**Hand-over note: home leg trainer**

The customer sells strength equipment to home lifters who train alone in cellars and garages. They have room for one leg machine and want both leg press and hack squat from it, loaded with the plates they own. He expects 1,500 machines a year.

What he needs:

- **Room:** no more than 2.6 m × 1.1 m of floor and 1.9 m of height, at any setting and any point of the movement. It goes down cellar stairs in pieces no longer than 2.3 m.
- **Mass:** 120 kg at most without plates; cellar floors and helpers' backs set this.
- **Load:** 400 kg of plates in use, a 140 kg user, and 200 kg of spare plates kept on the machine.
- **Plates:** up to 450 mm across, with 50 mm or 30 mm bores. He wants 300 mm of plate room on each side.
- **Feel:** the legs should feel at least 65% of the plates' weight, over at least 450 mm of travel.
- **Training alone:** the user parks and frees the load himself, in either exercise, with less than 50 N at the hand. He needs at least four parking heights, no more than 120 mm apart. If he fails a repetition, the load must come to rest with at least 300 mm left between back rest and foot plate.
- **Fit:** back and foot angles adjust without tools, each in at least three steps over 10° or more.
- **Surroundings:** unheated, damp rooms, and sweat.
- **Cost:** €600 at the works, complete.

The maker is a steel tube and sheet fabricator. It has no tooling money for large pressed panels, only for small dies and moulds, and its merchant does not stock rolled chequer plate.

## Design

## What 400 kg on a slope does

The load runs on a sloping carriage, so the legs feel weight × sin(slope). I allow 50 kg for the carriage. At 48°:

- Leg press: 450 × 9.81 × 0.743 = 3.3 kN along the rails.
- Hack squat, where the user rides too: 590 × 9.81 × 0.743 = 4.3 kN.

## One carriage for two exercises

For squats the user stands on a lower footplate, with his back on a cushion and his shoulders under two pads on the carriage. For presses the cushion moves to the lower footplate and becomes the back rest. A second footplate then swings up from the carriage, and the user pushes it from a fixed seat.

| Choice | Taken | Weighed | Why it loses |
|---|---|---|---|
| Slope | 48°: 74% of the weight felt | 35° | 57% felt; 65% is asked |
| | | 60° | the shoulder grips reach about 1.87 m at the top, leaving under 30 mm |
| Guide | rollers in folded channels | swinging arms, 1.2 m long | 450 mm of travel turns the foot plate by 21° |
| | | ground shafts and ball bushings | two precision shafts of about 2 m, against a €600 aim |
| Plates | cross bar below the rails | stubs outside the locks | 2 × (400 + 300) = 1,400 mm wide |
| Parking | turning rods with pegs | sprung pins in rail holes | pin and hole must line up while the user holds the load |
| Back rest | one cushion that moves | a second, fixed one | it lies where the squatter stands, and costs another cushion |

## Rails that guide and carry

Each rail is a 90 × 54 mm channel in 4 mm S355. Ø80 nylon rollers run inside the 82 mm between its flanges, so they have 2 mm of play and cannot lift out. Ø48 side rollers run on the webs with 1 mm of play, set by slots.

I estimate the worst load roller at 3 kN, with the feet at the end of the upper plate's flat. At mid-span that gives 3,000 × 1,944 / 4 = 1.5 kNm, or about 78 MPa. That is bending alone: the rollers run off the channel's shear centre, so the stress from twisting must still be worked out and added.

The plates hang on a Ø28 S355 bar. With 200 kg a side at the sleeve's middle, 219 mm from the hanger, 2,000 × 219 / 2,155 mm³ = 203 MPa. The bare bar takes 30 mm bores; Ø49 sleeves slide on for 50 mm bores.

Spare plates hang on two Ø28 pegs behind the upright. The upper peg is 110 mm longer than the lower, and its stop sits as much further out. On a peg like the lower one, stored 450 mm plates would meet those on the carriage about 100 mm before the top stop and could be knocked off. The 110 mm are 100 × cos 48° = 67 mm, up to 35 mm for the top buffer's give, and the rest for clearance.

## Parking without a helper

A solid Ø25 rod turns beside each rail and carries five pegs at 102 mm pitch. Shut, the pegs lean 27° inward, past dead centre, so the lock's weight keeps them shut. The carriage's catch arm then reaches 49 mm past the peg's axis. One handle on each rod serves the squatter and another the seated user.

With the squat load on two pegs, 2,150 N × 61 mm / 1,534 mm³ = 86 MPa. If only one lock is shut, this doubles to 172 MPa.

The carriage runs from 160 mm below the lowest peg to 445 mm above it. Two rubber buffers end the travel at the bottom and one at the top.

## Footplates that change angle

The lower plate hinges on the base, and a telescopic strut props it. A sprung Ø10 pin picks one of four holes. At the flattest setting the strut's lever is 234 mm. With the feet at the plate's far end it carries 4,300 × 620 / 234 = 11.4 kN, which is 145 MPa in the pin.

The upper plate locks at 85.5°, 91°, 96.5° or 102°. A push at the end of its flat gives 3,300 × 364 / 218 = 5.5 kN at its Ø10 pin. That is 35 MPa, because a bracket puts the pin in double shear.

The upper tread is cut from the rails' 4 mm S355, which yields at 355 MPa. A wide stance puts an estimated 196 MPa in it, which would leave S235 little in hand, and a thicker tread would lift the back cushion off its rest.

## Making 1,500 a year from stock

| Pieces | Material | Process | What it asks of the shape |
|---|---|---|---|
| Frame tubes | mostly S235 box, 2 mm wall; S355 for the front tube, inner strut and shoulder posts | sawn, jig drilled, MIG welded, powder coated | stock sections, vents in closed tubes |
| Rails | S355, 4 mm | laser, press brake | 4 mm inner radius, holes clear of bends |
| Plates, lugs, brackets | S235, 3 to 8 mm; hole plate and stop faces S355 | laser, some bent | clearance holes wider than the sheet |
| Foot discs, roller lugs | S235, 4 mm | blanked: 9,000 and 12,000 a year pay for small dies | flat, one thickness |
| Rods, pegs, plate bars | S355 bright bar | sawn, then tapped or coped | stock diameters |
| Handles | tube 25 × 2.5 | bent | radii of 60 mm or more |
| Upper tread | S355, 4 mm | embossed, lip bent | one thickness |
| Lower footplate | 5 mm S355 deck, 1.5 mm aluminium tread | laser; embossed and bonded on | windows for the cushion's studs |
| Rollers | PA6 | turned | bearing shoulder, circlip groove |
| End caps | PA6 | injection moulded | draft, thin walls |
| Plate sleeves | S235 tube | sawn, chromed | straight |
| Cushions | plywood, foam, leathercloth | routed, moulded, stretched | rounded edges |

Embossing replaces the chequer plate that we cannot get.

Bought in: bearings, bronze bushes, circlips, spring plungers, buffers, collars, the strut's liner, rubber caps, tube plugs and fasteners.

## Putting it together

1. Join the rails with the seat member, slide in the carriage, close the top with a cross tube and fit the locks.
2. Bolt together base, connecting tube, rear foot and upright.
3. Lower the main frame on to them and bolt it down.
4. Fit the lower footplate and strut, then the shoulder pads, weight holder, seat and back cushion.
5. Fit the braces and storage pegs.

## Check against the brief

| Target | Verdict |
|---|---|
| Floor 2.6 × 1.1 m | met: about 2.40 m with the back rest at its flattest; 0.99 m with the locks open |
| Height 1.9 m | met: about 1.73 m at the top of travel |
| Pieces up to 2.3 m | met: a rail with its foot is about 2.04 m |
| Mass 120 kg | **missed**: estimated at 155 kg |
| 400 kg of plates | to be tested; the sums above stay below yield |
| 140 kg user | to be tested; seat tube 1,400 × 568 / 4 / 5,660 = 35 MPa |
| 200 kg stored | to be tested; 1,000 × 105 / 2,155 = 49 MPa in the lower peg and 1,000 × 215 / 2,155 = 100 MPa in the longer upper one, sleeves 162 mm long |
| Bores, 300 mm of room | met: about 360 mm inside the collars; 450 mm plates pass the stop faces with 330 − 79 − 225 = 26 mm to spare |
| 65% felt | met: 74% |
| Travel 450 mm | met: 605 mm |
| Parking | met: five heights, 102 mm apart |
| Under 50 N to free it | to be tested |
| Angles | met for the leg press: four over 16° at the back rest, four over 16.5° at the feet; in the squat the feet have four over 16°, but the back is **missed**: it keeps the rails' slope, and needs a tilting cushion mount unless the buyer can do without |
| 300 mm left | **missed** for a full load in free fall, else to be tested: an estimated 357 mm at the tightest setting, less up to 35 mm as the buffers give, but a full load that falls freely may bend the stops |
| Damp and sweat | to be tested; powder, zinc and chrome; the bearings must be changed to sealed ones |
| €600 | not costed; folded rails, stock tube and the single cushion serve it, but the dampers will add to it |

Trade-offs, with what must change:

- The 400 kg rating sets the rails, solid rods and bars, and they bring the mass. I know no cheap cure. These parts weigh about 45 kg in all, so a lower rating alone cannot shed the 35 kg over the limit. Will the buyer take 155 kg plus the changes below, or a lower rating and still more than 120 kg?
- A full load dropped from the lowest peg brings 450 × 9.81 × 0.743 × 0.16 = 525 J. I estimate that the bottom buffers take about 330 J, so such a fall can bend parts. From the top stop it is 3,280 × 0.605 = 1,984 J: dampers must replace these buffers, with stops to match, which may cost travel, mass and money. Over the 605 − 450 = 155 mm of travel to spare they push with 1,984 / 0.155 = 12.8 kN, 2.9 times the loaded carriage's weight of 4.4 kN. That means about 203 × 2.9 = 589 MPa in the plate bar, which 30 mm bores keep from growing, so it must be of tempered steel and not welded in.
- Through bolts bear on 2 mm tube walls without crush tubes. They are done up snug and rely on lock nuts or locking patches. Work out the bearing stress in the walls, and add crush tubes where it is too high.
- A lock turns 77° from stop to stop, which is a long throw for the wrist. The stop pegs need less splay, as far as the catch arms still pass.

The model that follows has neither the dampers nor the tempered plate bar yet. Next, all before its release:

1. Work out the dampers and plate bar, cost them and drop a full load on them.
2. Get the buyer's answer on mass and on the back angle in the squat.
3. Work out the twisting stress in the rails and the bearing stress in the tube walls, and change the bearings and stop pegs.
4. Cost the whole machine against the €600, and run the tests that the table leaves open.

design.py (build123d, millimetres) builds the pieces and their assembly, and ends with product, the parts list, where each made piece names the folder of its shop programs. Its other words: bodies: what moves as one, the first standing still; joins: how the copies of a body hold; joints: a tree, each at 0 in the pose drawn; stops: copies that meet at the end of a range; loops: pins that close a linkage; couples: gears, screws, belts and cables; order: each copy with the way it comes from, and how far; show: about six seconds of the product at work; beside: lies by the product; carries: the load of its use; yearly: how many are made in a year; spec: the ratings, loads, sizes and flows of such a product. Part 1 of 2:

FILE: design.py
"""2-in-1 leg press and hack squat machine, set for the hack squat and parked on its lowest pegs."""
from collections import defaultdict
from math import asin, atan2, ceil, cos, degrees, hypot, radians, sin, tan

from build123d import *


# Stock
TUBE, WIDE, WALL = 50, 70, 2  # frame tube 50 x 50 and 50 x 70
SMALL_TUBE, SMALL_WALL = 40, 3
RIB_W, RIB_H = 40, 25
PIPE, PIPE_WALL = 25, 2.5  # handles, pegs and pivot sleeves
BENT, FLAT, THICK = 4, 5, 8  # bent brackets and lugs, flat plates, heavy plates
M10_CLEAR, M8_CLEAR, M6_CLEAR, VENT, SLIP = 11, 9, 6.6, 4, 0.25
DRAFT, LAND = 0.75, 3  # degrees on moulded walls, and the length of a straight skirt
COPE = 5  # a coped tube ends this far from the axis that it meets
HALF = TUBE / 2

# Base: x from the upright toward the footplate
TRACK, FRONT_X, MIDDLE_X, CROSS_X = 320, 1728, 1180, 1310
BASE_Z, POST_TOP = 75, 110
DECK = BASE_Z + HALF
COVER_D, COVER_H, COVER_BORE, SOLE, DISC_D, DISC_HOLE = 127, 18, 105.5, 8, 108, 10
PLUG_LID, PLUG_DEPTH = 2, 15
FLANGE_W, FLANGE_BOLT, FOOT_W, FOOT_BOLT = 114, 40, 130, 52
FOOT_BOLTS = [(0, FOOT_BOLT), (0, -FOOT_BOLT)]
NUT_HOLE = 22  # takes the weld nut under a plate
RAIL_BOLTS = [(-58, -40), (-58, 40), (82, 0)]  # from the middle of the rail's foot
HANDLE_X, BASE_HANDLE = 1612, dict(feeds=(TUBE + 38, 183), angles=(67,), radius=70)

# Rails: u up the slope, v to the user's right, n square to the slope
SLOPE, LEAN, RAIL_X = 48, 6, 1296  # pegs, handles and shoulder posts lean uphill
RAIL_L, RAIL_H, RAIL_W, RAIL_BEVEL, RAIL_T, WEB_V = 1965, 90, 54, 17, 4, 346
RACE = RAIL_H / 2 - RAIL_T
TOP_U, TOP_W, TOP_H, BLOCK_T, FLANGE_V = 1944, 40, 80, 20, 310
TOP_N, TOP_V = RACE - TOP_H / 2, WEB_V - RAIL_T - BLOCK_T
HEAD_U, HEAD_BOLT, TAB_BOLT, TAB_T = TOP_U - TOP_W / 2 - FLAT, 71, 54, 3
SEAT_U, SEAT_N, SEAT_V, SEAT_BOLT = 156, 44, 284, 35
STRAP_V, STRAP_BOLT = 150, 70
BOTTOM, BOTTOM_L, BOTTOM_V = -160, 160, 324  # the buffers land here, and give 35 more under a dropped carriage
BUFFER_D, BUFFER_L, BUFFER_STUD, BUFFER_DISC, BUFFER_PLATE, BUFFER_U, BRACKET_L = 50, 50, 28, 2, 56, 1110, 70
RAIL = Pos(RAIL_X, 0, DECK + 2 * FLAT) * Rot(0, SLOPE, 0) * Rot(0, 0, 180)
UPRIGHT_TOP = RAIL.position.Z + (HEAD_U - RAIL_X * cos(radians(SLOPE))) / sin(radians(SLOPE))

# Side locks
ROD_V, ROD_FROM, ROD_TO, ROD_PLAY = 375, 224, 1804, 2
RING_D, RING_L, RING_PLAY, JOURNAL_D, JOURNAL_L = 40, 14, 0.5, 16, 12
PEG_U, PEG_PITCH, PEGS, PEG_L = 1249, 102, 5, 92
STOP_U, STOP_D, STOP_L, STOP_SPLAY = 517, 19, 58, 20
LOOP_U, LOOP_SPAN, SEAT_HANDLE_U, HANDLE_N, HANDLE_R = 942, 368, 282, 136, 60
LEG_UP, LEG_DOWN = ((HANDLE_N - HANDLE_R * (1 + s * sin(radians(LEAN)))) / cos(radians(LEAN)) - COPE for s in (1, -1))
LOOP = dict(feeds=(LEG_UP, LOOP_SPAN - 2 * HANDLE_R / cos(radians(LEAN)), LEG_DOWN), angles=(90 + LEAN, 90 - LEAN), radius=HANDLE_R)
SEAT_HANDLE = dict(feeds=(LEG_UP, 183), angles=(90 + LEAN,), radius=HANDLE_R)
LOCK_IN, LOCK_OUT = -27, 30 + STOP_SPLAY  # shut and open: both stops lie past the top dead centre
RUBBER, STRETCH, CAP_L, SMALL_CAP_L, HANDLE_CAP_L, SHORT_GRIP, LONG_GRIP = 2.5, 0.8, 52, 32, 25, 158, 210

# Carriage
SIDE_V, SIDE_FROM, SIDE_TO, LOWER_U, SHOULDER_U, UPPER_U = 255, 614, 1336, 653, 1192, 1294
AXLES, GUIDES = (720, 1230), (640, 1310)
ROLLER_D, ROLLER_W, ROLLER_V, GUIDE_D, GUIDE_W, GUIDE_PLAY, GUIDE_SLOT, FORK_GAP = 80, 26, 312, 48, 19, 1, 4, 22
B6004, B6300 = (20, 42, 12), (10, 35, 11)  # bore, outside, width
SHAFT_CLIP, BORE_CLIPS = (19, 1.2, 1.3), {42: (44.5, 1.75, 1.85), 35: (37, 1.5, 1.6)}  # DIN 471 and DIN 472: groove, clip and groove width
AXLE_D, AXLE_SHANK, AXLE_TIP, SPACER_D, SPACER_BORE, ROLLER_LIP, ROLLER_PRESS = 24.8, 76, 4, 15, 10.2, 3, 0.08
AXLE_N, GUIDE_V = ROLLER_D / 2 - RACE, WEB_V - RAIL_T - GUIDE_PLAY - GUIDE_D / 2
SPACER_L = (FORK_GAP - B6300[2]) / 2
CATCH_N, CATCH_END, CATCH_R, CATCH_TAIL = 66, 390, 40, 5
CATCH_U = PEG_U + CATCH_N * tan(radians(LEAN)) + (PIPE + 2 * RUBBER) / cos(radians(LEAN))
CATCH = dict(feeds=(CATCH_N - CATCH_R + HALF + CATCH_TAIL, CATCH_END - SIDE_V - CATCH_R), angles=(90,), radius=CATCH_R)
SHOULDER_V, SADDLE_L, SADDLE_BOLT, SADDLE_IN, POST_L = 155, 140, 45, 50.8, 376
SHOULDER_HANDLE, GRIP_Z, GRIP_TILT = dict(feeds=(45, 236), angles=(90,), radius=65), 128, 19

# Upper footplate, about its hinge
HINGE_U, HINGE_N, HINGE_V = 663, 51, 172
RIB_END, CROSS_RIBS = 355, (55, 332)  # under heels and toes
UPPER_W, UPPER_FROM, UPPER_TO, UPPER_T, LIP_L, LIP_ANGLE, UPPER_R = 568, 22, 364, 4, 27, 20, 10
ARC_R, ARC_W, ARC_T, ARC_V, ARC_HOLE = 218, 54, 6, -29, 12
ARC_WEB, LIMIT_D, LIMIT_L = 38, 25, 6
KEEPER_L, KEEPER_W, KEEPER_H, KEEPER_T = 88, 40, 16, 3
PRESS_ANGLES = (85.5, 91, 96.5, 102)
ARC_END = PRESS_ANGLES[-1] + degrees(asin((HINGE_N + (KEEPER_W + LIMIT_D) / 2) / ARC_R))  # the limit sleeve meets the latch keeper with the last hole at the pin
LATCH = degrees(asin(HINGE_N / ARC_R))
LATCH_U = HINGE_U + ARC_R * cos(radians(LATCH))
TREAD_L, TREAD_W, TREAD_H, TREAD_PITCH = 28, 7, 1.5, 57

# Pivots and spring plungers
SMALL_SHAFT, LARGE_SHAFT, SHAFT_TAP = (16, 61.5), (25, 100.5), 22  # diameter and length, M10 in each end
SLEEVE_D, SLEEVE_L, BOSS_BORE, LUG_HOLE = 38, 45.5, 25.3, 16.5
SMALL_SEAT, LARGE_SEAT = 18, 28  # H7
SMALL_BUSH, LARGE_BUSH = (16, SMALL_SEAT, 17, 24, 1), (25, LARGE_SEAT, 16.5, 35, 1.5)  # ISO 3547-1: bore, outside, length, flange and its thickness
PLUNGER_D, PLUNGER_HOLE, PLUNGER_THREAD, PLUNGER_HEX = 10, 10.5, 14, 6  # M16 x 1.5
KNOB_STROKE, PULL_STROKE, PLUNGER_BORE, BOSS_FLOOR = 12, 16, 14.5, 6
KNOB_BOSS_L, LATCH_BOSS_L = (PLUNGER_THREAD + stroke + 4 + BOSS_FLOOR for stroke in (KNOB_STROKE, PULL_STROKE))

# Lower footplate, about its pivot, and its strut
PIVOT_X, PIVOT_Z, TILT = 1433, 105, 48
LOWER_W, LOWER_FROM, LOWER_TO, DECK_T, LOWER_T, RIM_V, RIM_X, RIM_R, RIM_FROM = 580, 25, 620, 5, 1.5, 280, 610, 118, 8
LOWER_R = RIM_R + LOWER_TO - RIM_X
RIM = dict(feeds=(RIM_X - RIM_R - RIM_FROM, 2 * (RIM_V - RIM_R), RIM_X - RIM_R - RIM_FROM), angles=(90, 90), radius=RIM_R)
KEY_X, KEY_SLIDE, KEY_PLAY, KEY_WINDOW = 510, 20, 1, (46, 26)  # keyholes that hold the back cushion down at the seat for the leg press
EYE, FORK_Z = (549, -32), 140
OUTER_L, OVERHANG, KNOB_Z, LINER_L, LINER_LID, BUTTON_Z, BUTTON_D = 295, 20, 235, 48, 3, 256, 6
SETTINGS, SETTING_HOLE = (-50, -25, 0, 25), 11  # holes in the inner strut: the plate stands 95, 89, 84 or 79 degrees from the seat
INNER_FROM = PIPE / 2 - SETTINGS[0]  # at the lowest setting the inner strut stands on the lower pivot sleeve
SLOT_FROM, SLOT_TO, SLOT_W = 45, 132, 11
LIMIT_Z = SLOT_TO - SETTINGS[-1] - 5  # at the highest setting the limit screw's head meets the slot's end
PLATE = Pos(PIVOT_X, 0, PIVOT_Z) * Rot(0, -TILT, 0)
REACH = (PLATE * Pos(EYE[0], 0, EYE[1])).position - Vector(FRONT_X, 0, FORK_Z)
STRUT = Pos(FRONT_X, 0, FORK_Z) * Rot(0, degrees(atan2(REACH.X, REACH.Z)), 0)

# Plate holders: sleeves for 50 mm plate bores, bars for 30 mm bores
BAR_D, BAR_Z, BAR_END, HOLDER_D, HOLDER_WALL, STOP_DISC_D, STOP_PAD_T = 28, 605, 439, 49, 2, 66, 8
BAR_STOP, STORE_STOP, STORE_END, STORE_ZS, STORE_HOLE = 40, 45, 214, (493, 1031), BAR_D + 0.5
STORE_OUT = 110  # the upper peg reaches this much further, so that 450 plates on the carriage clear those stored there
CAP_LID, CAP_SEAT, CAP_RECESS, CAP_WALL = 3, 15, 20.6, 2.5
SLEEVE_RING_D, SLEEVE_RING_BORE, SLEEVE_RING_L = HOLDER_D - 2 * HOLDER_WALL - SLIP, BAR_D + 0.3, 8
HANGER_BOTTOM, BRACE_Z, BRACE_U, TOP_BUFFER_Z = 565, 700, 1000, 760
HANGER = (RAIL * Pos(UPPER_U, 0, -HALF - THICK)).position
BRACE = (RAIL * Pos(BRACE_U, 0, 0)).position - Vector(HANGER.X, 0, BRACE_Z)
WIRE, COIL_PITCH, COLLAR_SWING = 4, 4.3, 193
COLLAR, SMALL_COLLAR = (HOLDER_D - 0.1, 118), (BAR_D - 1, 80)  # bore and leg; the small one is drawn free
COLLAR_V, SPARES = 70, [(630 + 100 * k, 330) for k in range(4)]  # the carriage's collars, and the small ones that lie by the machine

# Cushions: thickness, edge radius and bolt places
BOARD, SKIN, TUCK, TNUT_D = 12, 1, 17, 10
BACK, BACK_U, BACK_W, NECK_W, WAIST, NECK, HEAD = (48, 15), 700, 400, 246, 345, 465, 688
SEAT, SEAT_L, SEAT_W = (56, 8), 262, 556
PAD, PAD_L, PAD_W = (55, 8), 270, 110
BACK_N = HINGE_N + RIB_H / 2 + UPPER_T + TREAD_H
REST_U, MOUNT_T, MOUNT_W, MOUNT_L = SHOULDER_U + HALF - SMALL_TUBE / 2, 4, 150, 210
STUD_D, STUD_L, STUD_V, STUD_NECK, STUD_GROOVE, STUD_HEAD = 20, 16, 52, 13, 7, 2.5
MOUNT_BOLTS = [(x, y) for x in (130, 170) for y in (-50, 50)]  # past the lower footplate's edge, so that the mount lies flat on it
BACK_BOLTS = [(REST_U - BACK_U + x, y) for x, y in MOUNT_BOLTS]
SEAT_BOLTS = [(x, y) for x in (-STRAP_BOLT, STRAP_BOLT) for y in (-STRAP_V, STRAP_V)]
PAD_BOLTS = [(-70, 0), (70, 0)]

X, Y, Z, SIDES = Vector(1, 0, 0), Vector(0, 1, 0), Vector(0, 0, 1), (1, -1)
UP = (Align.CENTER, Align.CENTER, Align.MIN)
DOWN = (Align.CENTER, Align.CENTER, Align.MAX)


def facing(point, way):
    return Location(Plane(origin=point, z_dir=way))


def drill(d, way, *points, depth=700):
    """Holes of diameter d that reach depth to either side of the points."""
    with Locations(*(facing(point, way) for point in points)):
        Cylinder(d / 2, 2 * depth, mode=Mode.SUBTRACT)


def vent(x=0, y=0, h=TUBE):  # lets the air out of a tube that is welded shut
    drill(VENT, Z, (x, y, -h / 2), depth=5)


def box_section(w, h, wall=WALL):
    with BuildSketch() as section:
        RectangleRounded(w, h, 2 * wall)
        RectangleRounded(w - 2 * wall, h - 2 * wall, wall, mode=Mode.SUBTRACT)
    return section.sketch


def ring(d, bore):
    with BuildSketch() as section:
        Circle(d / 2)
        if bore:
            Circle(bore / 2, mode=Mode.SUBTRACT)
    return section.sketch


def length_of(section, start, end, plane=Plane.XY):
    with BuildPart() as bar:
        with BuildSketch(plane.offset(start)):
            add(section)
        extrude(amount=end - start)
    return bar.part


def cross_tube(half, w=TUBE, h=TUBE, wall=WALL):
    return length_of(box_section(w, h, wall), -half, half, Plane.XZ)


def pipe(start, end, d=PIPE, wall=PIPE_WALL):
    return length_of(ring(d, d - 2 * wall), start, end)


def plate(length, width, t, holes, d=M10_CLEAR, r=6, centre=0):
    with BuildPart() as part:
        with BuildSketch():
            with Locations((centre, 0)):
                RectangleRounded(length, width, r)
            with Locations(holes):
                Circle(d / 2, mode=Mode.SUBTRACT)
        extrude(amount=t)
    return part.part


def folded(corners, width, t=BENT):
    """A strip about y = 0 whose mid-line runs through the (x, z) corners, bent to an inner radius of t."""
    with BuildPart() as strip:
        with BuildSketch(Plane.XZ):
            with BuildLine() as middle:
                FilletPolyline(corners, radius=1.5 * t)
            trace(middle.line, line_width=t)
        extrude(amount=width / 2, both=True)
    return strip.part


def round_ends(part, axis, along, ends, r):
    fillet([e for k in ends for e in part.edges().filter_by(axis).group_by(along)[k] if e.length < 10], r)


def lug(corners, eye, r, hole, slot=0):
    with BuildPart() as part:
        with BuildSketch():
            with BuildLine() as outline:
                a, b = Vector(corners[0]) - Vector(eye), Vector(corners[-1]) - Vector(eye)
                p, q = (Vector(eye) + v.normalized().rotate(Axis.Z, s * (90 - degrees(asin(r / v.length)))) * r for v, s in ((a, -1), (b, 1)))
                Polyline(p, *corners, q)
                TangentArc(q, p, tangent=q - Vector(corners[-1]))
            make_face()
            with Locations(eye):
                if slot:
                    SlotCenterToCenter(slot, hole, rotation=90, mode=Mode.SUBTRACT)
                else:
                    Circle(hole / 2, mode=Mode.SUBTRACT)
        extrude(amount=BENT / 2, both=True)
    return part.part


def turned(profile):
    with BuildPart() as part:
        with BuildSketch(Plane.XZ):
            with BuildLine():
                Polyline(profile, close=True)
            make_face()
        revolve(axis=Axis.Z)
    return part.part


def route(feeds, angles, radius):
    """A centre line that starts along x and bends toward y."""
    with BuildLine() as line:
        last = Line((0, 0), (feeds[0], 0))
        for angle, feed in zip(angles, feeds[1:]):
            arc = JernArc(last @ 1, last % 1, radius, angle)
            last = Line(arc @ 1, arc @ 1 + (arc % 1) * feed)
    return line.wire()


def bent(path, section=None):
    with BuildPart() as part:
        with BuildSketch(Plane.YZ):
            add(section or ring(PIPE, PIPE - 2 * PIPE_WALL))
        sweep(path=route(**path))
    return part.part


def tip(path):
    line = route(**path)
    return facing(line @ 1, line % 1)


# Base and upright
def make_post():
    return length_of(box_section(TUBE, TUBE), 0, POST_TOP - SOLE - BENT)


def make_foot_disc():
    return length_of(ring(DISC_D, DISC_HOLE), 0, BENT)


def make_foot_cover():
    r, rim = COVER_BORE / 2, SOLE + BENT + 2
    with BuildPart() as cover:
        add(turned([(0, 0), (COVER_D / 2, 0), (COVER_D / 2, COVER_H), (r + 3, COVER_H), (r, rim), (r, SOLE), (0, SOLE)]))
        fillet(cover.edges().filter_by(GeomType.CIRCLE).group_by(Axis.Z)[-1].sort_by(SortBy.RADIUS)[-1], 4)
    return cover.part


def make_base_side_tube():
    with BuildPart() as tube:
        add(length_of(box_section(TUBE, TUBE), HALF, FRONT_X - MIDDLE_X - HALF, Plane.YZ))
        drill(NUT_HOLE, Z, (RAIL_X + RAIL_BOLTS[2][0] - MIDDLE_X, 0, HALF), depth=5)
        drill(PIPE + SLIP, Z, (HANDLE_X - MIDDLE_X, 0, 0))
        drill(SLEEVE_D, Y, (PIVOT_X - MIDDLE_X, 0, PIVOT_Z - BASE_Z))
    return tube.part


def make_front_tube():
    with BuildPart() as tube:
        add(cross_tube(TRACK - HALF))
        vent(y=TRACK - 2 * TUBE)
    return tube.part


def make_base_cross_tube():
    with BuildPart() as tube:
        add(cross_tube(TRACK - HALF))
        drill(M10_CLEAR, X, *((0, s * FLANGE_BOLT, 0) for s in SIDES))
    return tube.part


def make_rear_foot_tube():
    with BuildPart() as tube:
        add(make_base_cross_tube())
        drill(NUT_HOLE, Z, *((x, y, HALF) for x, y in FOOT_BOLTS), depth=5)
    return tube.part


def make_foot_pad():
    return plate(TUBE - 4 * WALL, FOOT_W, FLAT, FOOT_BOLTS, r=4)


def make_connecting_tube():
    with BuildPart() as tube:
        add(length_of(box_section(TUBE, TUBE), HALF + FLAT, CROSS_X - HALF - FLAT, Plane.YZ))
        vent(2 * TUBE)
    return tube.part


def make_flange_plate():
    return plate(TUBE, FLANGE_W, FLAT, [(0, s * FLANGE_BOLT) for s in SIDES], r=4)


def make_rail_foot_plate():
    with BuildPart() as part:
        with BuildSketch() as outline:
            half = [(-75, 56), (-45, 56), (-5, 40), (99, 40)]
            Polygon(*((x, -y) for x, y in half), *half[::-1], align=None)
            fillet(outline.vertices(), 8)
            with Locations(RAIL_BOLTS):
                Circle(M10_CLEAR / 2, mode=Mode.SUBTRACT)
        extrude(amount=FLAT)
    return part.part


def make_pivot_boss():
    return length_of(ring(SLEEVE_D, BOSS_BORE), -HALF, HALF)


def make_strut_fork():
    x, top = SMALL_SHAFT[1] / 2 - BENT / 2, FORK_Z - DECK + HALF
    with BuildPart() as fork:
        add(folded([(-x, top), (-x, BENT / 2), (x, BENT / 2), (x, top)], TUBE))
        round_ends(fork, Axis.X, Axis.Z, [-1], HALF - 1)
        drill(LUG_HOLE, X, (0, 0, FORK_Z - DECK))
    return fork.part


def make_base_handle():
    return bent(BASE_HANDLE)


def make_upright():
    with BuildPart() as tube:
        add(length_of(box_section(TUBE, WIDE), DECK + FLAT + BENT, UPRIGHT_TOP + TUBE))
        split(bisect_by=Plane((0, 0, UPRIGHT_TOP), z_dir=Plane(RAIL).x_dir), keep=Keep.BOTTOM)
        drill(M10_CLEAR, X, *((HALF, 0, z) for z in STORE_ZS), depth=5)
        drill(STORE_HOLE, X, *((-HALF, 0, z) for z in STORE_ZS), depth=5)
        drill(VENT, X, (HALF, 0, UPRIGHT_TOP + 10), depth=5)
    return tube.part


def make_upright_foot():
    x, z = -HALF - BENT / 2, HALF + FLAT + BENT / 2
    with BuildPart() as foot:
        add(folded([(x, -20), (x, z), (HALF + FLAT, z)], FOOT_W))
        round_ends(foot, Axis.Z, Axis.X, [-1], 5)
        drill(M10_CLEAR, Z, *FOOT_BOLTS)
        drill(M10_CLEAR, X, *((0, s * FLANGE_BOLT, 0) for s in SIDES))
    return foot.part


def make_head_plate():
    return plate(92, 180, FLAT, [(0, s * HEAD_BOLT) for s in SIDES], centre=-14)


def make_head_tab():
    return plate(TOP_W, 150, TAB_T, [(0, s * TAB_BOLT) for s in SIDES], r=3)


# Rails and cross members
def make_right_rail():
    """A channel whose foot is cut square through the sheet, to stand level on its plate."""
    h, b, r = RAIL_H / 2, RAIL_BEVEL, 2 * RAIL_T
    with BuildPart() as rail:
        with BuildLine(Plane.YZ, mode=Mode.PRIVATE) as skin:
            FilletPolyline((-RAIL_W, -h), (-b, -h), (0, b - h), (0, h - b), (-b, h), (-RAIL_W, h), radius=r)
        edges = skin.wire().order_edges()
        feet = [-min(min(p.Z, (p.Z + arc.arc_center.Z) / 2) for p in (arc @ 0, arc @ 1)) / tan(radians(SLOPE)) for arc in edges[1::2]]
        feet = [feet[0], *(u for u in feet for _ in SIDES), feet[-1]]
        for edge, u0, u1 in zip(edges, feet, feet[1:]):
            if edge.geom_type == GeomType.LINE:
                strip = Face(Wire.make_polygon([edge @ 0 + X * u0, edge @ 1 + X * u1, edge @ 1 + X * RAIL_L, edge @ 0 + X * RAIL_L]))
            else:
                strip = Face.extrude(Pos(u0) * edge, X * (RAIL_L - u0))
            thicken(strip, RAIL_T, normal_override=Y * -RAIL_W / 2 - edge @ 0.5)
        drill(M10_CLEAR, Y, (TOP_U, 0, TOP_N), depth=5)
        drill(M10_CLEAR, Z, (TOP_U, FLANGE_V - WEB_V, h), *((SEAT_U + s * SEAT_BOLT, FLANGE_V - WEB_V, -h) for s in SIDES), depth=5)
    return rail.part


def make_left_rail():
    return make_right_rail().mirror(Plane.XZ)

def make_rod_bracket():
    with BuildPart() as bracket:
        with BuildSketch() as outline:
            Rectangle(48, ROD_V - WEB_V + HALF, align=(Align.CENTER, Align.MIN))
            fillet(outline.vertices().group_by(Axis.Y)[-1], 10)
            with Locations((0, ROD_V - WEB_V)):
                Circle((JOURNAL_D + 0.6) / 2, mode=Mode.SUBTRACT)
        extrude(amount=THICK)
    return bracket.part


def make_right_gusset():
    with BuildPart() as gusset:
        add(folded([(BENT / 2, 26), (BENT / 2, BENT / 2), (50, BENT / 2)], 56))
        with BuildSketch():
            Polygon((12, 28), (50, -14), (50, 28), align=None)
        extrude(amount=BENT, mode=Mode.SUBTRACT)
    return gusset.part


def make_left_gusset():
    return make_right_gusset().mirror(Plane.YZ)


def make_top_tube():
    with BuildPart() as tube:
        add(cross_tube(TOP_V, TOP_W, TOP_H))
        drill(M10_CLEAR, X, *((0, s * HEAD_BOLT, 0) for s in SIDES))
        drill(M10_CLEAR, Z, *((0, s * TAB_BOLT, 0) for s in SIDES))
        drill(M10_CLEAR, Z, *((0, s * FLANGE_V, TOP_H / 2) for s in SIDES), depth=5)
    return tube.part

def make_end_block():
    with BuildPart() as block:
        with BuildSketch(Plane.YZ):
            Trapezoid(TOP_H, BLOCK_T, 45, align=(Align.CENTER, Align.MIN))
        extrude(amount=TOP_W / 2, both=True)
        drill(10, Z, (0, 0, 0))  # M10
    return block.part


def make_seat_tube():
    with BuildPart() as tube:
        add(cross_tube(SEAT_V))
        vent()
    return tube.part


def make_seat_bracket():
    with BuildPart() as bracket:
        add(folded([(BENT / 2, RACE + SEAT_N - 1), (BENT / 2, BENT / 2), (WEB_V - RAIL_BEVEL - 3 - SEAT_V, BENT / 2)], 110))
        round_ends(bracket, Axis.X, Axis.Z, [-1], 15)
        drill(M10_CLEAR, Z, *((FLANGE_V - SEAT_V, s * SEAT_BOLT, 0) for s in SIDES))
    return bracket.part


def make_seat_strap():
    return plate(180, 50, THICK, [(s * STRAP_BOLT, 0) for s in SIDES], M8_CLEAR)


def make_bottom_stop():  # a flat gusset, welded along both its laps with the rail's lower flange
    inner = SIDE_V - BUFFER_PLATE / 2
    with BuildPart() as stop:
        with BuildSketch() as outline:
            Polygon((0, inner), (0, BOTTOM_V), (-BOTTOM_L, BOTTOM_V), (-BOTTOM_L, WEB_V - RAIL_W - THICK), (-HALF, inner), align=None)
            fillet(outline.vertices().filter_by(lambda v: v.X < 0), 6)
        extrude(amount=THICK / 2, both=True)
    return stop.part


def make_stop_face():
    with BuildPart() as face:
        with BuildSketch():
            RectangleRounded(BUFFER_PLATE, BUFFER_D, 4)
        extrude(amount=THICK)
    return face.part


def make_buffer_plate():
    with BuildPart() as seat:
        add(make_stop_face())
        drill(10, Z, (0, 0, 0))  # M10
    return seat.part


# Side locks
def make_lock_rod():  # solid bar
    return tapped_bar(PIPE, ROD_TO - ROD_FROM)


def coped(stock):
    with BuildPart() as part:
        add(stock)
        drill(PIPE, X.rotate(Axis.Y, -LEAN), (0, 0, 0))
    return part.part


def make_peg():  # solid bar
    return coped(length_of(ring(PIPE, 0), COPE, PEG_L))


def make_stop_peg():
    return coped(pipe(9, STOP_L, STOP_D))


def rod_handle(path):
    with BuildPart() as handle:
        add(bent(path))
        drill(PIPE, Y.rotate(Axis.Z, LEAN), (-COPE, 0, 0))
    return handle.part


def make_loop_handle():
    return rod_handle(LOOP)


def make_seat_handle():
    return rod_handle(SEAT_HANDLE)


def make_stop_ring():
    with BuildPart() as part:
        add(length_of(ring(RING_D, PIPE + 0.3), -RING_L / 2, RING_L / 2))
        chamfer(part.edges().filter_by(GeomType.CIRCLE), 0.5)
        drill(6, X, (RING_D / 2, 0, 0), depth=10)  # M6
    return part.part


def make_rod_journal():  # bolted to the rod's end, it turns in the bracket
    return length_of(ring(JOURNAL_D, 10.5), 0, JOURNAL_L)


def cap(d, length):
    with BuildPart() as part:
        add(length_of(ring(d + 2 * RUBBER, 0), RUBBER - length, RUBBER))
        fillet(part.edges().group_by(Axis.Z)[-1], 2)
        Cylinder((d - STRETCH) / 2, length, align=DOWN, mode=Mode.SUBTRACT)
    return part.part


def make_bumper_cap():
    return cap(PIPE, CAP_L)


def make_small_cap():
    return cap(STOP_D, SMALL_CAP_L)


def make_handle_cap():
    return cap(PIPE, HANDLE_CAP_L)


def make_short_grip():
    return length_of(ring(PIPE + 4, PIPE - STRETCH), -SHORT_GRIP, 0)


def make_long_grip():
    return length_of(ring(PIPE + 4, PIPE - STRETCH), -LONG_GRIP, 0)


# Carriage
def make_side_tube():
    with BuildPart() as tube:
        add(length_of(box_section(TUBE, TUBE), 0, SIDE_TO - SIDE_FROM, Plane.YZ))
        drill(PIPE, Y, *((u - SIDE_FROM, 0, AXLE_N) for u in AXLES))
        drill(PIPE + SLIP, Z, (CATCH_U - SIDE_FROM, 0, 0))
    return tube.part


def make_lower_cross_tube():
    with BuildPart() as tube:
        add(cross_tube(SIDE_V - HALF))
        vent()
    return tube.part


def make_shoulder_cross_tube():
    with BuildPart() as tube:
        add(cross_tube(SIDE_V - HALF))
        drill(M10_CLEAR, X, *((0, s * SHOULDER_V + k * SADDLE_BOLT, 0) for s in SIDES for k in SIDES))
    return tube.part


def make_upper_cross_tube():
    with BuildPart() as tube:
        add(cross_tube(SIDE_V - HALF, WIDE))
        drill(M10_CLEAR, Z, *((0, s * FLANGE_BOLT, 0) for s in SIDES))
    return tube.part


def make_spine():  # carries the latch and the braces
    with BuildPart() as tube:
        add(length_of(box_section(TUBE, TUBE), HALF, SHOULDER_U - LOWER_U - HALF, Plane.YZ))
        drill(PLUNGER_HOLE, Y, (LATCH_U - LOWER_U, -HALF, 0), depth=5)
        drill(M10_CLEAR, Y, (BRACE_U - LOWER_U, 0, 0))
    return tube.part


def make_cushion_rest():
    with BuildPart() as tube:
        add(cross_tube(MOUNT_W / 2, SMALL_TUBE, SMALL_TUBE, SMALL_WALL))
        drill(STUD_D + KEY_PLAY, Z, *((0, s * STUD_V, SMALL_TUBE / 2) for s in SIDES), depth=5)
    return tube.part


def make_buffer_bracket():  # backs a buffer plate under the side tube
    with BuildPart() as tube:
        add(length_of(box_section(TUBE, TUBE), 0, BRACKET_L + TUBE, Plane.YZ))
        split(bisect_by=Plane((BRACKET_L, 0, 0), z_dir=Z - X))
    return tube.part


def make_catch_arm():
    return bent(CATCH, ring(PIPE, 0))


def make_hinge_lug():
    u, n = LOWER_U + HALF - HINGE_U, HALF - HINGE_N
    return lug([(-15, n), (u, n), (u, n - 28), (u + 18, n - 28), (u + 18, n + 10)], (0, 0), 15, LUG_HOLE)


def make_roller_lug():  # slotted, to set the side roller to its rail
    return lug([(-20, SIDE_V + HALF - GUIDE_V), (20, SIDE_V + HALF - GUIDE_V)], (0, 0), 14, 10.5, GUIDE_SLOT)


def make_axle():
    d, _, w = B6004
    with BuildPart() as axle:
        Cylinder(AXLE_D / 2, AXLE_SHANK, align=DOWN)
        Cylinder(d / 2, w + AXLE_TIP, align=UP)
        chamfer(axle.edges().group_by(Axis.Z)[0] + axle.edges().group_by(Axis.Z)[-1], 0.5)
        add(length_of(ring(AXLE_D, SHAFT_CLIP[0]), w, w + SHAFT_CLIP[2]), mode=Mode.SUBTRACT)
    return axle.part


def roller(d, width, bearing):  # the bearing is pressed in between a shoulder and a circlip
    _, seat, w = bearing
    with BuildPart() as part:
        add(length_of(ring(d, seat - 2 * ROLLER_LIP), -width / 2, width / 2))
        chamfer(part.edges().filter_by(GeomType.CIRCLE).group_by(SortBy.RADIUS)[-1], 1.5)
        add(length_of(ring(seat - ROLLER_PRESS, 0), -w / 2, width), mode=Mode.SUBTRACT)
        add(length_of(ring(BORE_CLIPS[seat][0], 0), w / 2, w / 2 + BORE_CLIPS[seat][2]), mode=Mode.SUBTRACT)
    return part.part


def make_load_roller():
    return roller(ROLLER_D, ROLLER_W, B6004)


def make_side_roller():
    return roller(GUIDE_D, GUIDE_W, B6300)


def make_spacer():
    return length_of(ring(SPACER_D, SPACER_BORE), 0, SPACER_L)


def make_latch_keeper():  # holds the hole plate on the pull pin and puts the pin in double shear
    x, z = (KEEPER_L - KEEPER_T) / 2, KEEPER_H - KEEPER_T / 2
    with BuildPart() as keeper:
        add(folded([(-x, 0), (-x, z), (x, z), (x, 0)], KEEPER_W, KEEPER_T))
        drill(PLUNGER_HOLE, Z, (0, 0, 0))
    return keeper.part


def plunger_boss(length):  # its floor guides the pin
    with BuildPart() as boss:
        add(length_of(ring(PIPE, PLUNGER_HOLE), -length, 0))
        Cylinder(PLUNGER_BORE / 2, length - BOSS_FLOOR, align=DOWN, mode=Mode.SUBTRACT)
        Cylinder(8, PLUNGER_THREAD + 4, align=DOWN, mode=Mode.SUBTRACT)  # M16 x 1.5
    return boss.part


def make_latch_boss():
    return plunger_boss(LATCH_BOSS_L)


def make_saddle():
    x, z = SADDLE_IN / 2 + BENT / 2, HALF + BENT / 2
    with BuildPart() as saddle:
        add(folded([(-x, -20), (-x, z), (x, z), (x, -20)], SADDLE_L))
        round_ends(saddle, Axis.X, Axis.Z, [0], 6)
        drill(M10_CLEAR, X, *((0, s * SADDLE_BOLT, 0) for s in SIDES))
    return saddle.part


def make_shoulder_post():
    with BuildPart() as post:
        add(length_of(box_section(TUBE, TUBE), -HALF, POST_L))
        split(bisect_by=Plane((0, 0, 0), z_dir=Z.rotate(Axis.Y, -LEAN)))
        drill(M8_CLEAR, X, *((0, 0, POST_L - PAD_L / 2 + z) for z, _ in PAD_BOLTS))
    return post.part


def make_shoulder_handle():
    return bent(SHOULDER_HANDLE)


# Footplates
def treads(start, end, width, corner=0):
    """Places of the raised lugs: two staggered grids at 45 degrees each way, clear of the edges and far corners."""
    step, edge = TREAD_PITCH / 2, 19
    rows, columns = int((end - start - 2 * edge) / step), int((width / 2 - edge) / step)
    spots = [(start + edge + i * step, j * step, 45 if i % 2 else -45) for i in range(rows + 1) for j in range(-columns, columns + 1) if (i + j) % 2]
    return [(x, y, a) for x, y, a in spots if hypot(max(x - end + corner, 0), max(abs(y) - width / 2 + corner, 0)) <= max(corner - edge, 0)]


UPPER_TREADS = treads(UPPER_FROM, UPPER_TO - 10, UPPER_W)
KEY_WINDOWS = [(KEY_X + KEY_SLIDE / 2, s * STUD_V) for s in SIDES]
LOWER_TREADS = [(x, y, a) for x, y, a in treads(LOWER_FROM, LOWER_TO, LOWER_W, LOWER_R) if all(hypot(x - u, y - v) > KEY_WINDOW[0] for u, v in KEY_WINDOWS)]


def emboss(spots, t):
    with BuildPart(mode=Mode.PRIVATE) as boss:
        with BuildSketch():
            SlotOverall(TREAD_L, TREAD_W)
        extrude(amount=TREAD_H, taper=45)
    for z, mode in ((t, Mode.ADD), (0, Mode.SUBTRACT)):
        add([Pos(x, y, z) * Rot(0, 0, a) * boss.part for x, y, a in spots], mode=mode, clean=False)


def upper_blank():
    z, lip = UPPER_T / 2, X.rotate(Axis.Y, LIP_ANGLE)
    with BuildPart() as tread:
        add(folded([(UPPER_FROM, z), (UPPER_TO, z), (UPPER_TO + LIP_L * lip.X, z + LIP_L * lip.Z)], UPPER_W, UPPER_T))
        corners = tread.edges().filter_by(lambda e: abs(e.length - UPPER_T) < 0.01 and e.geom_type == GeomType.LINE).group_by(Axis.X)
        fillet(corners[0] + corners[-1], UPPER_R)
    return tread.part


def make_upper_tread():
    with BuildPart() as tread:
        add(upper_blank())
        emboss(UPPER_TREADS, UPPER_T)
    return tread.part


def make_rib():
    with BuildPart() as rib:
        add(length_of(box_section(RIB_W, RIB_H), COPE, RIB_END, Plane.YZ))
        drill(PIPE, Y, (0, 0, 0))
    return rib.part


def make_cross_rib():
    with BuildPart() as rib:
        add(cross_tube(HINGE_V - RIB_W / 2, RIB_W, RIB_H))
        vent(y=100, h=RIB_H)
    return rib.part


def on_arc(angle):
    return Vector(ARC_R, 0).rotate(Axis.Z, -angle)


def make_hole_plate():  # the arc grows from a web that is welded to the tread and both cross ribs
    (heel, toe), top = CROSS_RIBS, RIB_H / 2
    with BuildPart() as part:
        with BuildSketch() as outline:
            with BuildLine(mode=Mode.PRIVATE) as arc:
                CenterArc((0, 0), ARC_R, 10, -10 - ARC_END)
            SlotArc(arc.edge(), ARC_W)
            split(bisect_by=Plane.XZ)
            with Locations(((heel + toe) / 2, top - ARC_WEB / 2)):
                Rectangle(toe - heel, ARC_WEB)
            fillet(outline.vertices().filter_by(lambda v: abs(v.Y - top + ARC_WEB) < 0.01), 10)
            with Locations((heel, 0), (toe, 0)):
                Rectangle(RIB_W, RIB_H, mode=Mode.SUBTRACT)
            with Locations(*(on_arc(LATCH + a) for a in (0, *PRESS_ANGLES))):
                Circle(ARC_HOLE / 2, mode=Mode.SUBTRACT)
            with Locations(on_arc(ARC_END)):
                Circle(3, mode=Mode.SUBTRACT)  # M6
        extrude(amount=ARC_T)
    return part.part


def make_limit_sleeve():
    return length_of(ring(LIMIT_D, M6_CLEAR), 0, LIMIT_L)


def make_pivot_sleeve():
    return length_of(ring(PIPE, SMALL_SEAT), -HALF, HALF)


def tapped_bar(d, length, edge=0):
    with BuildPart() as bar:
        Cylinder(d / 2, length)
        if edge:
            chamfer(bar.edges().filter_by(GeomType.CIRCLE), edge)
        ends = [(0, 0, s * length / 2) for s in SIDES]
        drill(10, Z, *ends, depth=SHAFT_TAP)  # M10
        drill(8.5, Z, *ends, depth=SHAFT_TAP + 4)
    return bar.part


def make_small_shaft():
    return tapped_bar(*SMALL_SHAFT, 0.5)


def make_large_shaft():
    return tapped_bar(*LARGE_SHAFT, 0.5)


def lower_outline():
    with BuildSketch() as outline:
        with Locations((LOWER_FROM, 0)):
            Rectangle(LOWER_TO - LOWER_FROM, LOWER_W, align=(Align.MIN, Align.CENTER))
        fillet(outline.vertices().group_by(Axis.X)[-1], LOWER_R)
    return outline.sketch


def make_lower_deck():
    with BuildPart() as deck:
        with BuildSketch():
            add(lower_outline())
            with Locations(KEY_WINDOWS):
                SlotCenterToCenter(KEY_SLIDE, STUD_NECK + KEY_PLAY, mode=Mode.SUBTRACT)
                with Locations((KEY_SLIDE / 2, 0)):
                    Circle(STUD_D / 2 + KEY_PLAY, mode=Mode.SUBTRACT)
        extrude(amount=DECK_T)
    return deck.part


def make_lower_tread():
    with BuildPart() as tread:
        with BuildSketch():
            add(lower_outline())
            with Locations(KEY_WINDOWS):
                SlotOverall(*KEY_WINDOW, mode=Mode.SUBTRACT)
        extrude(amount=LOWER_T)
        emboss(LOWER_TREADS, LOWER_T)
    return tread.part


def make_rim():
    with BuildPart() as rim:
        add(bent(RIM, box_section(RIB_H, RIB_W)))
        drill(SLEEVE_D, Y, (-RIM_FROM, 0, 0))
        drill(VENT, Z, *((HALF, y, -RIB_W / 2) for y in (0, 2 * RIM_V)), depth=5)  # weld vents
    return rim.part


def make_plate_sleeve():
    return length_of(ring(SLEEVE_D, LARGE_SEAT), -SLEEVE_L / 2, SLEEVE_L / 2)


def make_strut_lug():
    x, z = RIM_X - RIB_H / 2, RIB_W / 2
    return lug([(x + 18, -z), (x, -z), (x, z), (EYE[0] - 24, z)], EYE, 20, LUG_HOLE)


# Strut, along z from its lower pivot
def make_outer_strut():
    with BuildPart() as tube:
        add(length_of(box_section(TUBE, TUBE), -OVERHANG, OUTER_L))
        drill(PIPE + SLIP, Y, (0, 0, 0))
        drill(PLUNGER_HOLE, Y, (0, HALF, KNOB_Z), depth=5)
        drill(BUTTON_D + SLIP, X, (HALF, 0, BUTTON_Z), depth=5)
        with BuildSketch(Plane.YZ):
            with Locations((0, (SLOT_FROM + SLOT_TO) / 2)):
                SlotOverall(SLOT_TO - SLOT_FROM, SLOT_W, rotation=90)
        extrude(amount=HALF, mode=Mode.SUBTRACT)
    return tube.part


def make_inner_strut():
    with BuildPart() as tube:
        add(length_of(box_section(SMALL_TUBE, SMALL_TUBE, SMALL_WALL), INNER_FROM, REACH.length + OVERHANG))
        drill(PIPE + SLIP, Y, (0, 0, REACH.length))
        drill(SETTING_HOLE, Y, *((0, SMALL_TUBE / 2, KNOB_Z - s) for s in SETTINGS), depth=5)
        drill(M6_CLEAR, X, (SMALL_TUBE / 2, 0, LIMIT_Z), depth=5)
    return tube.part


def make_liner():  # guides the inner strut and snaps into the outer one
    seat, bore = TUBE - 2 * WALL - 0.4, SMALL_TUBE + 0.6
    with BuildPart() as liner:
        with BuildSketch():
            RectangleRounded(TUBE, TUBE, 2 * WALL)
        extrude(amount=LINER_LID)
        with BuildSketch():
            RectangleRounded(seat, seat, 7)
        extrude(amount=-LINER_L)
        with BuildPart():
            with Locations(facing((seat / 2 - 1, 0, BUTTON_Z - OUTER_L), X)):
                Cylinder(BUTTON_D / 2, 1.9, align=UP)
            split(bisect_by=Plane((seat / 2 + 0.9, 0, BUTTON_Z - OUTER_L + 1), z_dir=X.rotate(Axis.Y, 15)), keep=Keep.BOTTOM)
        with BuildSketch(Plane.XY.offset(LINER_LID)):
            RectangleRounded(bore, bore, 5)
        extrude(amount=-LINER_L - LINER_LID, mode=Mode.SUBTRACT)
    return liner.part


def make_knob_boss():
    return plunger_boss(KNOB_BOSS_L)


# Plate holders
def make_hanger_plate():
    return plate(96, 130, THICK, [(0, s * FLANGE_BOLT) for s in SIDES], r=10)


def make_hanger():
    with BuildPart() as tube:
        add(length_of(box_section(TUBE, TUBE), HANGER_BOTTOM - HANGER.Z, TUBE))
        split(bisect_by=Plane((0, 0, 0), z_dir=Plane(RAIL).z_dir), keep=Keep.BOTTOM)
        drill(BAR_D + SLIP, Y, (0, 0, BAR_Z - HANGER.Z))
        drill(M10_CLEAR, Y, (0, 0, BRACE_Z - HANGER.Z))
        drill(M10_CLEAR, X, (-HALF, 0, TOP_BUFFER_Z - HANGER.Z), depth=5)
    return tube.part


def make_brace():
    return plate(BRACE.length + 40, 40, BENT, [(0, 0), (BRACE.length, 0)], r=19, centre=BRACE.length / 2)

def make_weight_bar():
    return tapped_bar(BAR_D, 2 * (BAR_END - CAP_SEAT))


def make_storage_peg():
    return tapped_bar(BAR_D, STORE_END - CAP_SEAT + HALF - WALL)


def make_long_storage_peg():
    return tapped_bar(BAR_D, STORE_OUT + STORE_END - CAP_SEAT + HALF - WALL)


def make_stop_disc():
    return length_of(ring(STOP_DISC_D, BAR_D + SLIP), 0, BENT)


def make_stop_pad():
    return length_of(ring(STOP_DISC_D, BAR_D - STRETCH), 0, STOP_PAD_T)


def make_long_sleeve():
    return pipe(0, BAR_END - CAP_LID - BAR_STOP - BENT - STOP_PAD_T, HOLDER_D, HOLDER_WALL)


def make_short_sleeve():
    return pipe(0, STORE_END - CAP_LID - STORE_STOP - BENT, HOLDER_D, HOLDER_WALL)


def make_sleeve_ring():
    return length_of(ring(SLEEVE_RING_D, SLEEVE_RING_BORE), 0, SLEEVE_RING_L)

def make_end_cap():
    seat, cup, hole, lean = HOLDER_D / 2 - HOLDER_WALL - SLIP, CAP_RECESS / 2, M10_CLEAR / 2, CAP_SEAT * tan(radians(DRAFT))
    lid, skirt, floor = -CAP_LID, -CAP_LID - LAND, CAP_LID - CAP_SEAT
    return turned([(HOLDER_D / 2, 0), (HOLDER_D / 2, lid), (seat, lid), (seat, skirt), (seat - 1.5, skirt), (seat - 1.5, lid), (cup + CAP_WALL, lid),
                   (cup + CAP_WALL - lean, -CAP_SEAT), (hole, -CAP_SEAT), (hole, floor), (cup, floor), (cup + lean, 0)])


def collar_line(bore, leg):
    """Each stretch of the wire with the plane of its section: two coils about z, and splayed legs that open them when squeezed."""
    at, way, side, line = Vector(), X, Y, []
    bends = [(8, 0, 40, 9), (28, 0, 180, 9), (leg, -90, 68, 12), (0, 180, 720, (bore + WIRE) / 2), (0, 180, 68, 12), (leg, 90, 180, 9), (28, 0, 40, 9), (8, 0, 0, 0)]
    for feed, turn, angle, radius in bends:
        if feed:
            line.append((Plane(at, side, way), Edge.make_line(at, at + way * feed)))
        at, side = at + way * feed, side.rotate(Axis((0, 0, 0), way), turn)
        axis = Axis((0, 0, 0), way.cross(side))
        if angle > 360:
            coil = Plane(at + side * radius, -side, axis.direction)
            line.append((Plane(at, side, way), coil * Edge.make_helix(COIL_PITCH, COIL_PITCH * angle / 360, radius)))
        elif angle:
            line.append((Plane(at, side, way), Edge.make_tangent_arc(at, way, at + (side - side.rotate(axis, angle)) * radius)))
        at, way, side = line[-1][1] @ 1, way.rotate(axis, angle), side.rotate(axis, angle)
    return [(Plane(coil.location.inverse() * plane.location), coil.to_local_coords(edge)) for plane, edge in line]


def make_collar(bore, leg):
    with BuildPart() as collar:
        for plane, edge in collar_line(bore, leg):
            with BuildSketch(plane):
                Circle(WIRE / 2)
            sweep(path=edge, is_frenet=True)
    return collar.part


# Cushions: board, foam and a cover that is tucked under and stapled
def back_outline():
    half = [(0, BACK_W / 2), (WAIST, BACK_W / 2), (NECK, NECK_W / 2)]
    with BuildSketch() as outline:
        Polygon(*((x, -y) for x, y in half), (HEAD, -NECK_W / 2), (HEAD, NECK_W / 2), *half[::-1], align=None)
        fillet(outline.vertices().filter_by_position(Axis.X, 0, NECK), 50)
        with Locations((HEAD, 0)):
            Circle(NECK_W / 2)
    return outline.sketch


def seat_outline():
    with BuildSketch() as outline:
        RectangleRounded(SEAT_L, SEAT_W, 32)
    return outline.sketch


def pad_outline():
    with BuildSketch() as outline:
        Rectangle(PAD_L, PAD_W)
        fillet(outline.vertices().filter_by(lambda v: v.X * v.Y < 0), 32)
        fillet(outline.vertices().filter_by(lambda v: v.X * v.Y > PAD_L * PAD_W / 4 - 1), 10)
    return outline.sketch


def inset(outline, by):
    with BuildSketch() as smaller:
        add(outline)
        if by:
            offset(amount=-by)
    return smaller.sketch


def padded(outline, size, under, start):
    with BuildPart() as body:
        add(length_of(inset(outline, under), start, size[0] - under))
        fillet(body.edges().group_by(Axis.Z)[-1], size[1] - under)
    return body.part


def board(outline, bolts):
    with BuildPart() as part:
        add(length_of(inset(outline, SKIN), SKIN, BOARD))
        add(length_of(inset(outline, TUCK), 0, SKIN))
        drill(TNUT_D, Z, *bolts)
    return part.part


def cover(outline, size):
    with BuildPart() as part:
        add(padded(outline, size, 0, 0))
        add(padded(outline, size, SKIN, SKIN), mode=Mode.SUBTRACT)
        add(length_of(inset(outline, TUCK), 0, SKIN), mode=Mode.SUBTRACT)
    return part.part


def make_back_board():
    return board(back_outline(), BACK_BOLTS)


def make_back_foam():
    return padded(back_outline(), BACK, SKIN, BOARD)


def make_back_cover():
    return cover(back_outline(), BACK)


def make_seat_board():
    return board(seat_outline(), SEAT_BOLTS)


def make_seat_foam():
    return padded(seat_outline(), SEAT, SKIN, BOARD)


def make_seat_cover():
    return cover(seat_outline(), SEAT)


def make_pad_board():
    return board(pad_outline(), PAD_BOLTS)


def make_pad_foam():
    return padded(pad_outline(), PAD, SKIN, BOARD)


def make_pad_cover():
    return cover(pad_outline(), PAD)


def make_cushion_mount():
    with BuildPart() as mount:
        add(plate(MOUNT_L, MOUNT_W, MOUNT_T, MOUNT_BOLTS, M8_CLEAR, centre=(MOUNT_L - SMALL_TUBE) / 2))
        drill(STUD_D + SLIP, Z, *((0, s * STUD_V, 0) for s in SIDES))
    return mount.part


def make_cushion_stud():  # drops into the carriage, or slides by its groove into a keyhole of the lower footplate
    with BuildPart() as stud:
        Cylinder(STUD_D / 2, STUD_L, align=DOWN)
        chamfer(stud.edges().group_by(Axis.Z)[0], 1)
        add(length_of(ring(STUD_D, STUD_NECK), STUD_HEAD - STUD_L, STUD_HEAD + STUD_GROOVE - STUD_L), mode=Mode.SUBTRACT)
    return stud.part


# Bought parts
def hexagon(flats, start, end, bore=0):
    with BuildPart() as part:
        with BuildSketch(Plane.XY.offset(start)):
            RegularPolygon(flats / 2, 6, major_radius=False)
            if bore:
                Circle(bore / 2, mode=Mode.SUBTRACT)
        extrude(amount=end - start)
    return part.part


def make_bolt(d, length):
    flats, head = {10: (16, 6.4), 8: (13, 5.3)}[d]
    with BuildPart() as bolt:
        add(hexagon(flats, 0, head))
        Cylinder(d / 2, length, align=DOWN)
    return bolt.part


def make_socket_screw(d, length):
    head, key = {10: (16, 8), 6: (10, 5)}[d]
    with BuildPart() as screw:
        Cylinder(head / 2, d, align=UP)
        Cylinder(d / 2, length, align=DOWN)
        add(hexagon(key, 0.45 * d, d), mode=Mode.SUBTRACT)
    return screw.part


def make_washer(d, bore, t):
    return length_of(ring(d, bore), 0, t)


def make_lock_nut():
    with BuildPart() as nut:
        add(hexagon(16, 0, 8.4, 10))
        add(length_of(ring(15, 10), 8.4, 11.4))
    return nut.part


def make_tube_plug():
    seat = TUBE - 2 * WALL
    with BuildPart() as plug:
        with BuildSketch():
            RectangleRounded(TUBE, TUBE, 2 * WALL)
        extrude(amount=PLUG_LID)
        add(length_of(box_section(seat, seat), -PLUG_DEPTH, 0))
    return plug.part


def make_bush(bore, d, length, flange, t):
    return turned([(bore / 2 + 0.05, t), (flange / 2, t), (flange / 2, 0), (d / 2, 0), (d / 2, t - length), (bore / 2 + 0.05, t - length)])


def make_t_nut():
    return turned([(4, 1.5), (11, 1.5), (11, 0), (TNUT_D / 2, 0), (TNUT_D / 2, -11), (4, -11)])


def make_ring(bore, d, width):
    return length_of(ring(d, bore), 0, width)


def make_circlip(d, bore, t):
    with BuildPart() as clip:
        add(length_of(ring(d, bore), 0, t))
        Box(d, 3, 2 * t, align=(Align.MIN, Align.CENTER, Align.CENTER), mode=Mode.SUBTRACT)
    return clip.part


def make_buffer_stud():
    with BuildPart() as stud:
        Cylinder(BUFFER_D / 2, BUFFER_DISC, align=UP)
        Cylinder(5, BUFFER_STUD, align=DOWN)  # M10
    return stud.part


def make_plunger_body():
    with BuildPart() as body:
        add(hexagon(19, 0, PLUNGER_HEX, PLUNGER_D + 0.1))
        add(length_of(ring(16, PLUNGER_D + 0.1), -PLUNGER_THREAD, 0))
    return body.part


def plunger(reach, stroke):
    with BuildPart() as pin:
        add(length_of(ring(PLUNGER_D, 0), -reach, PLUNGER_HEX))
        chamfer(pin.edges().group_by(Axis.Z)[0], 1)
        add(length_of(ring(13, 0), -PLUNGER_THREAD - stroke - 3, -PLUNGER_THREAD - stroke))
    return pin.part


def make_knob():
    with BuildPart() as knob:
        add(plunger(KNOB_BOSS_L + HALF - 14, KNOB_STROKE))
        add(length_of(ring(28, 0), PLUNGER_HEX, PLUNGER_HEX + 2))
        with BuildSketch(Plane.XY.offset(PLUNGER_HEX + 2)):
            Circle(29)
            with PolarLocations(33, 12):
                Circle(6, mode=Mode.SUBTRACT)
        extrude(amount=18)
    return knob.part


def make_t_handle():  # latches the upper footplate
    with BuildPart() as handle:
        add(plunger(LATCH_BOSS_L + KEEPER_H + 4, PULL_STROKE))
        add(length_of(ring(16, 0), PLUNGER_HEX, PLUNGER_HEX + 32))
        with Locations(facing((0, 0, PLUNGER_HEX + 32), X)):
            Cylinder(9, 64)
    return handle.part


# Where each copy lies, what holds it and the way it goes in
places, bodies, joins = defaultdict(list), defaultdict(list), []
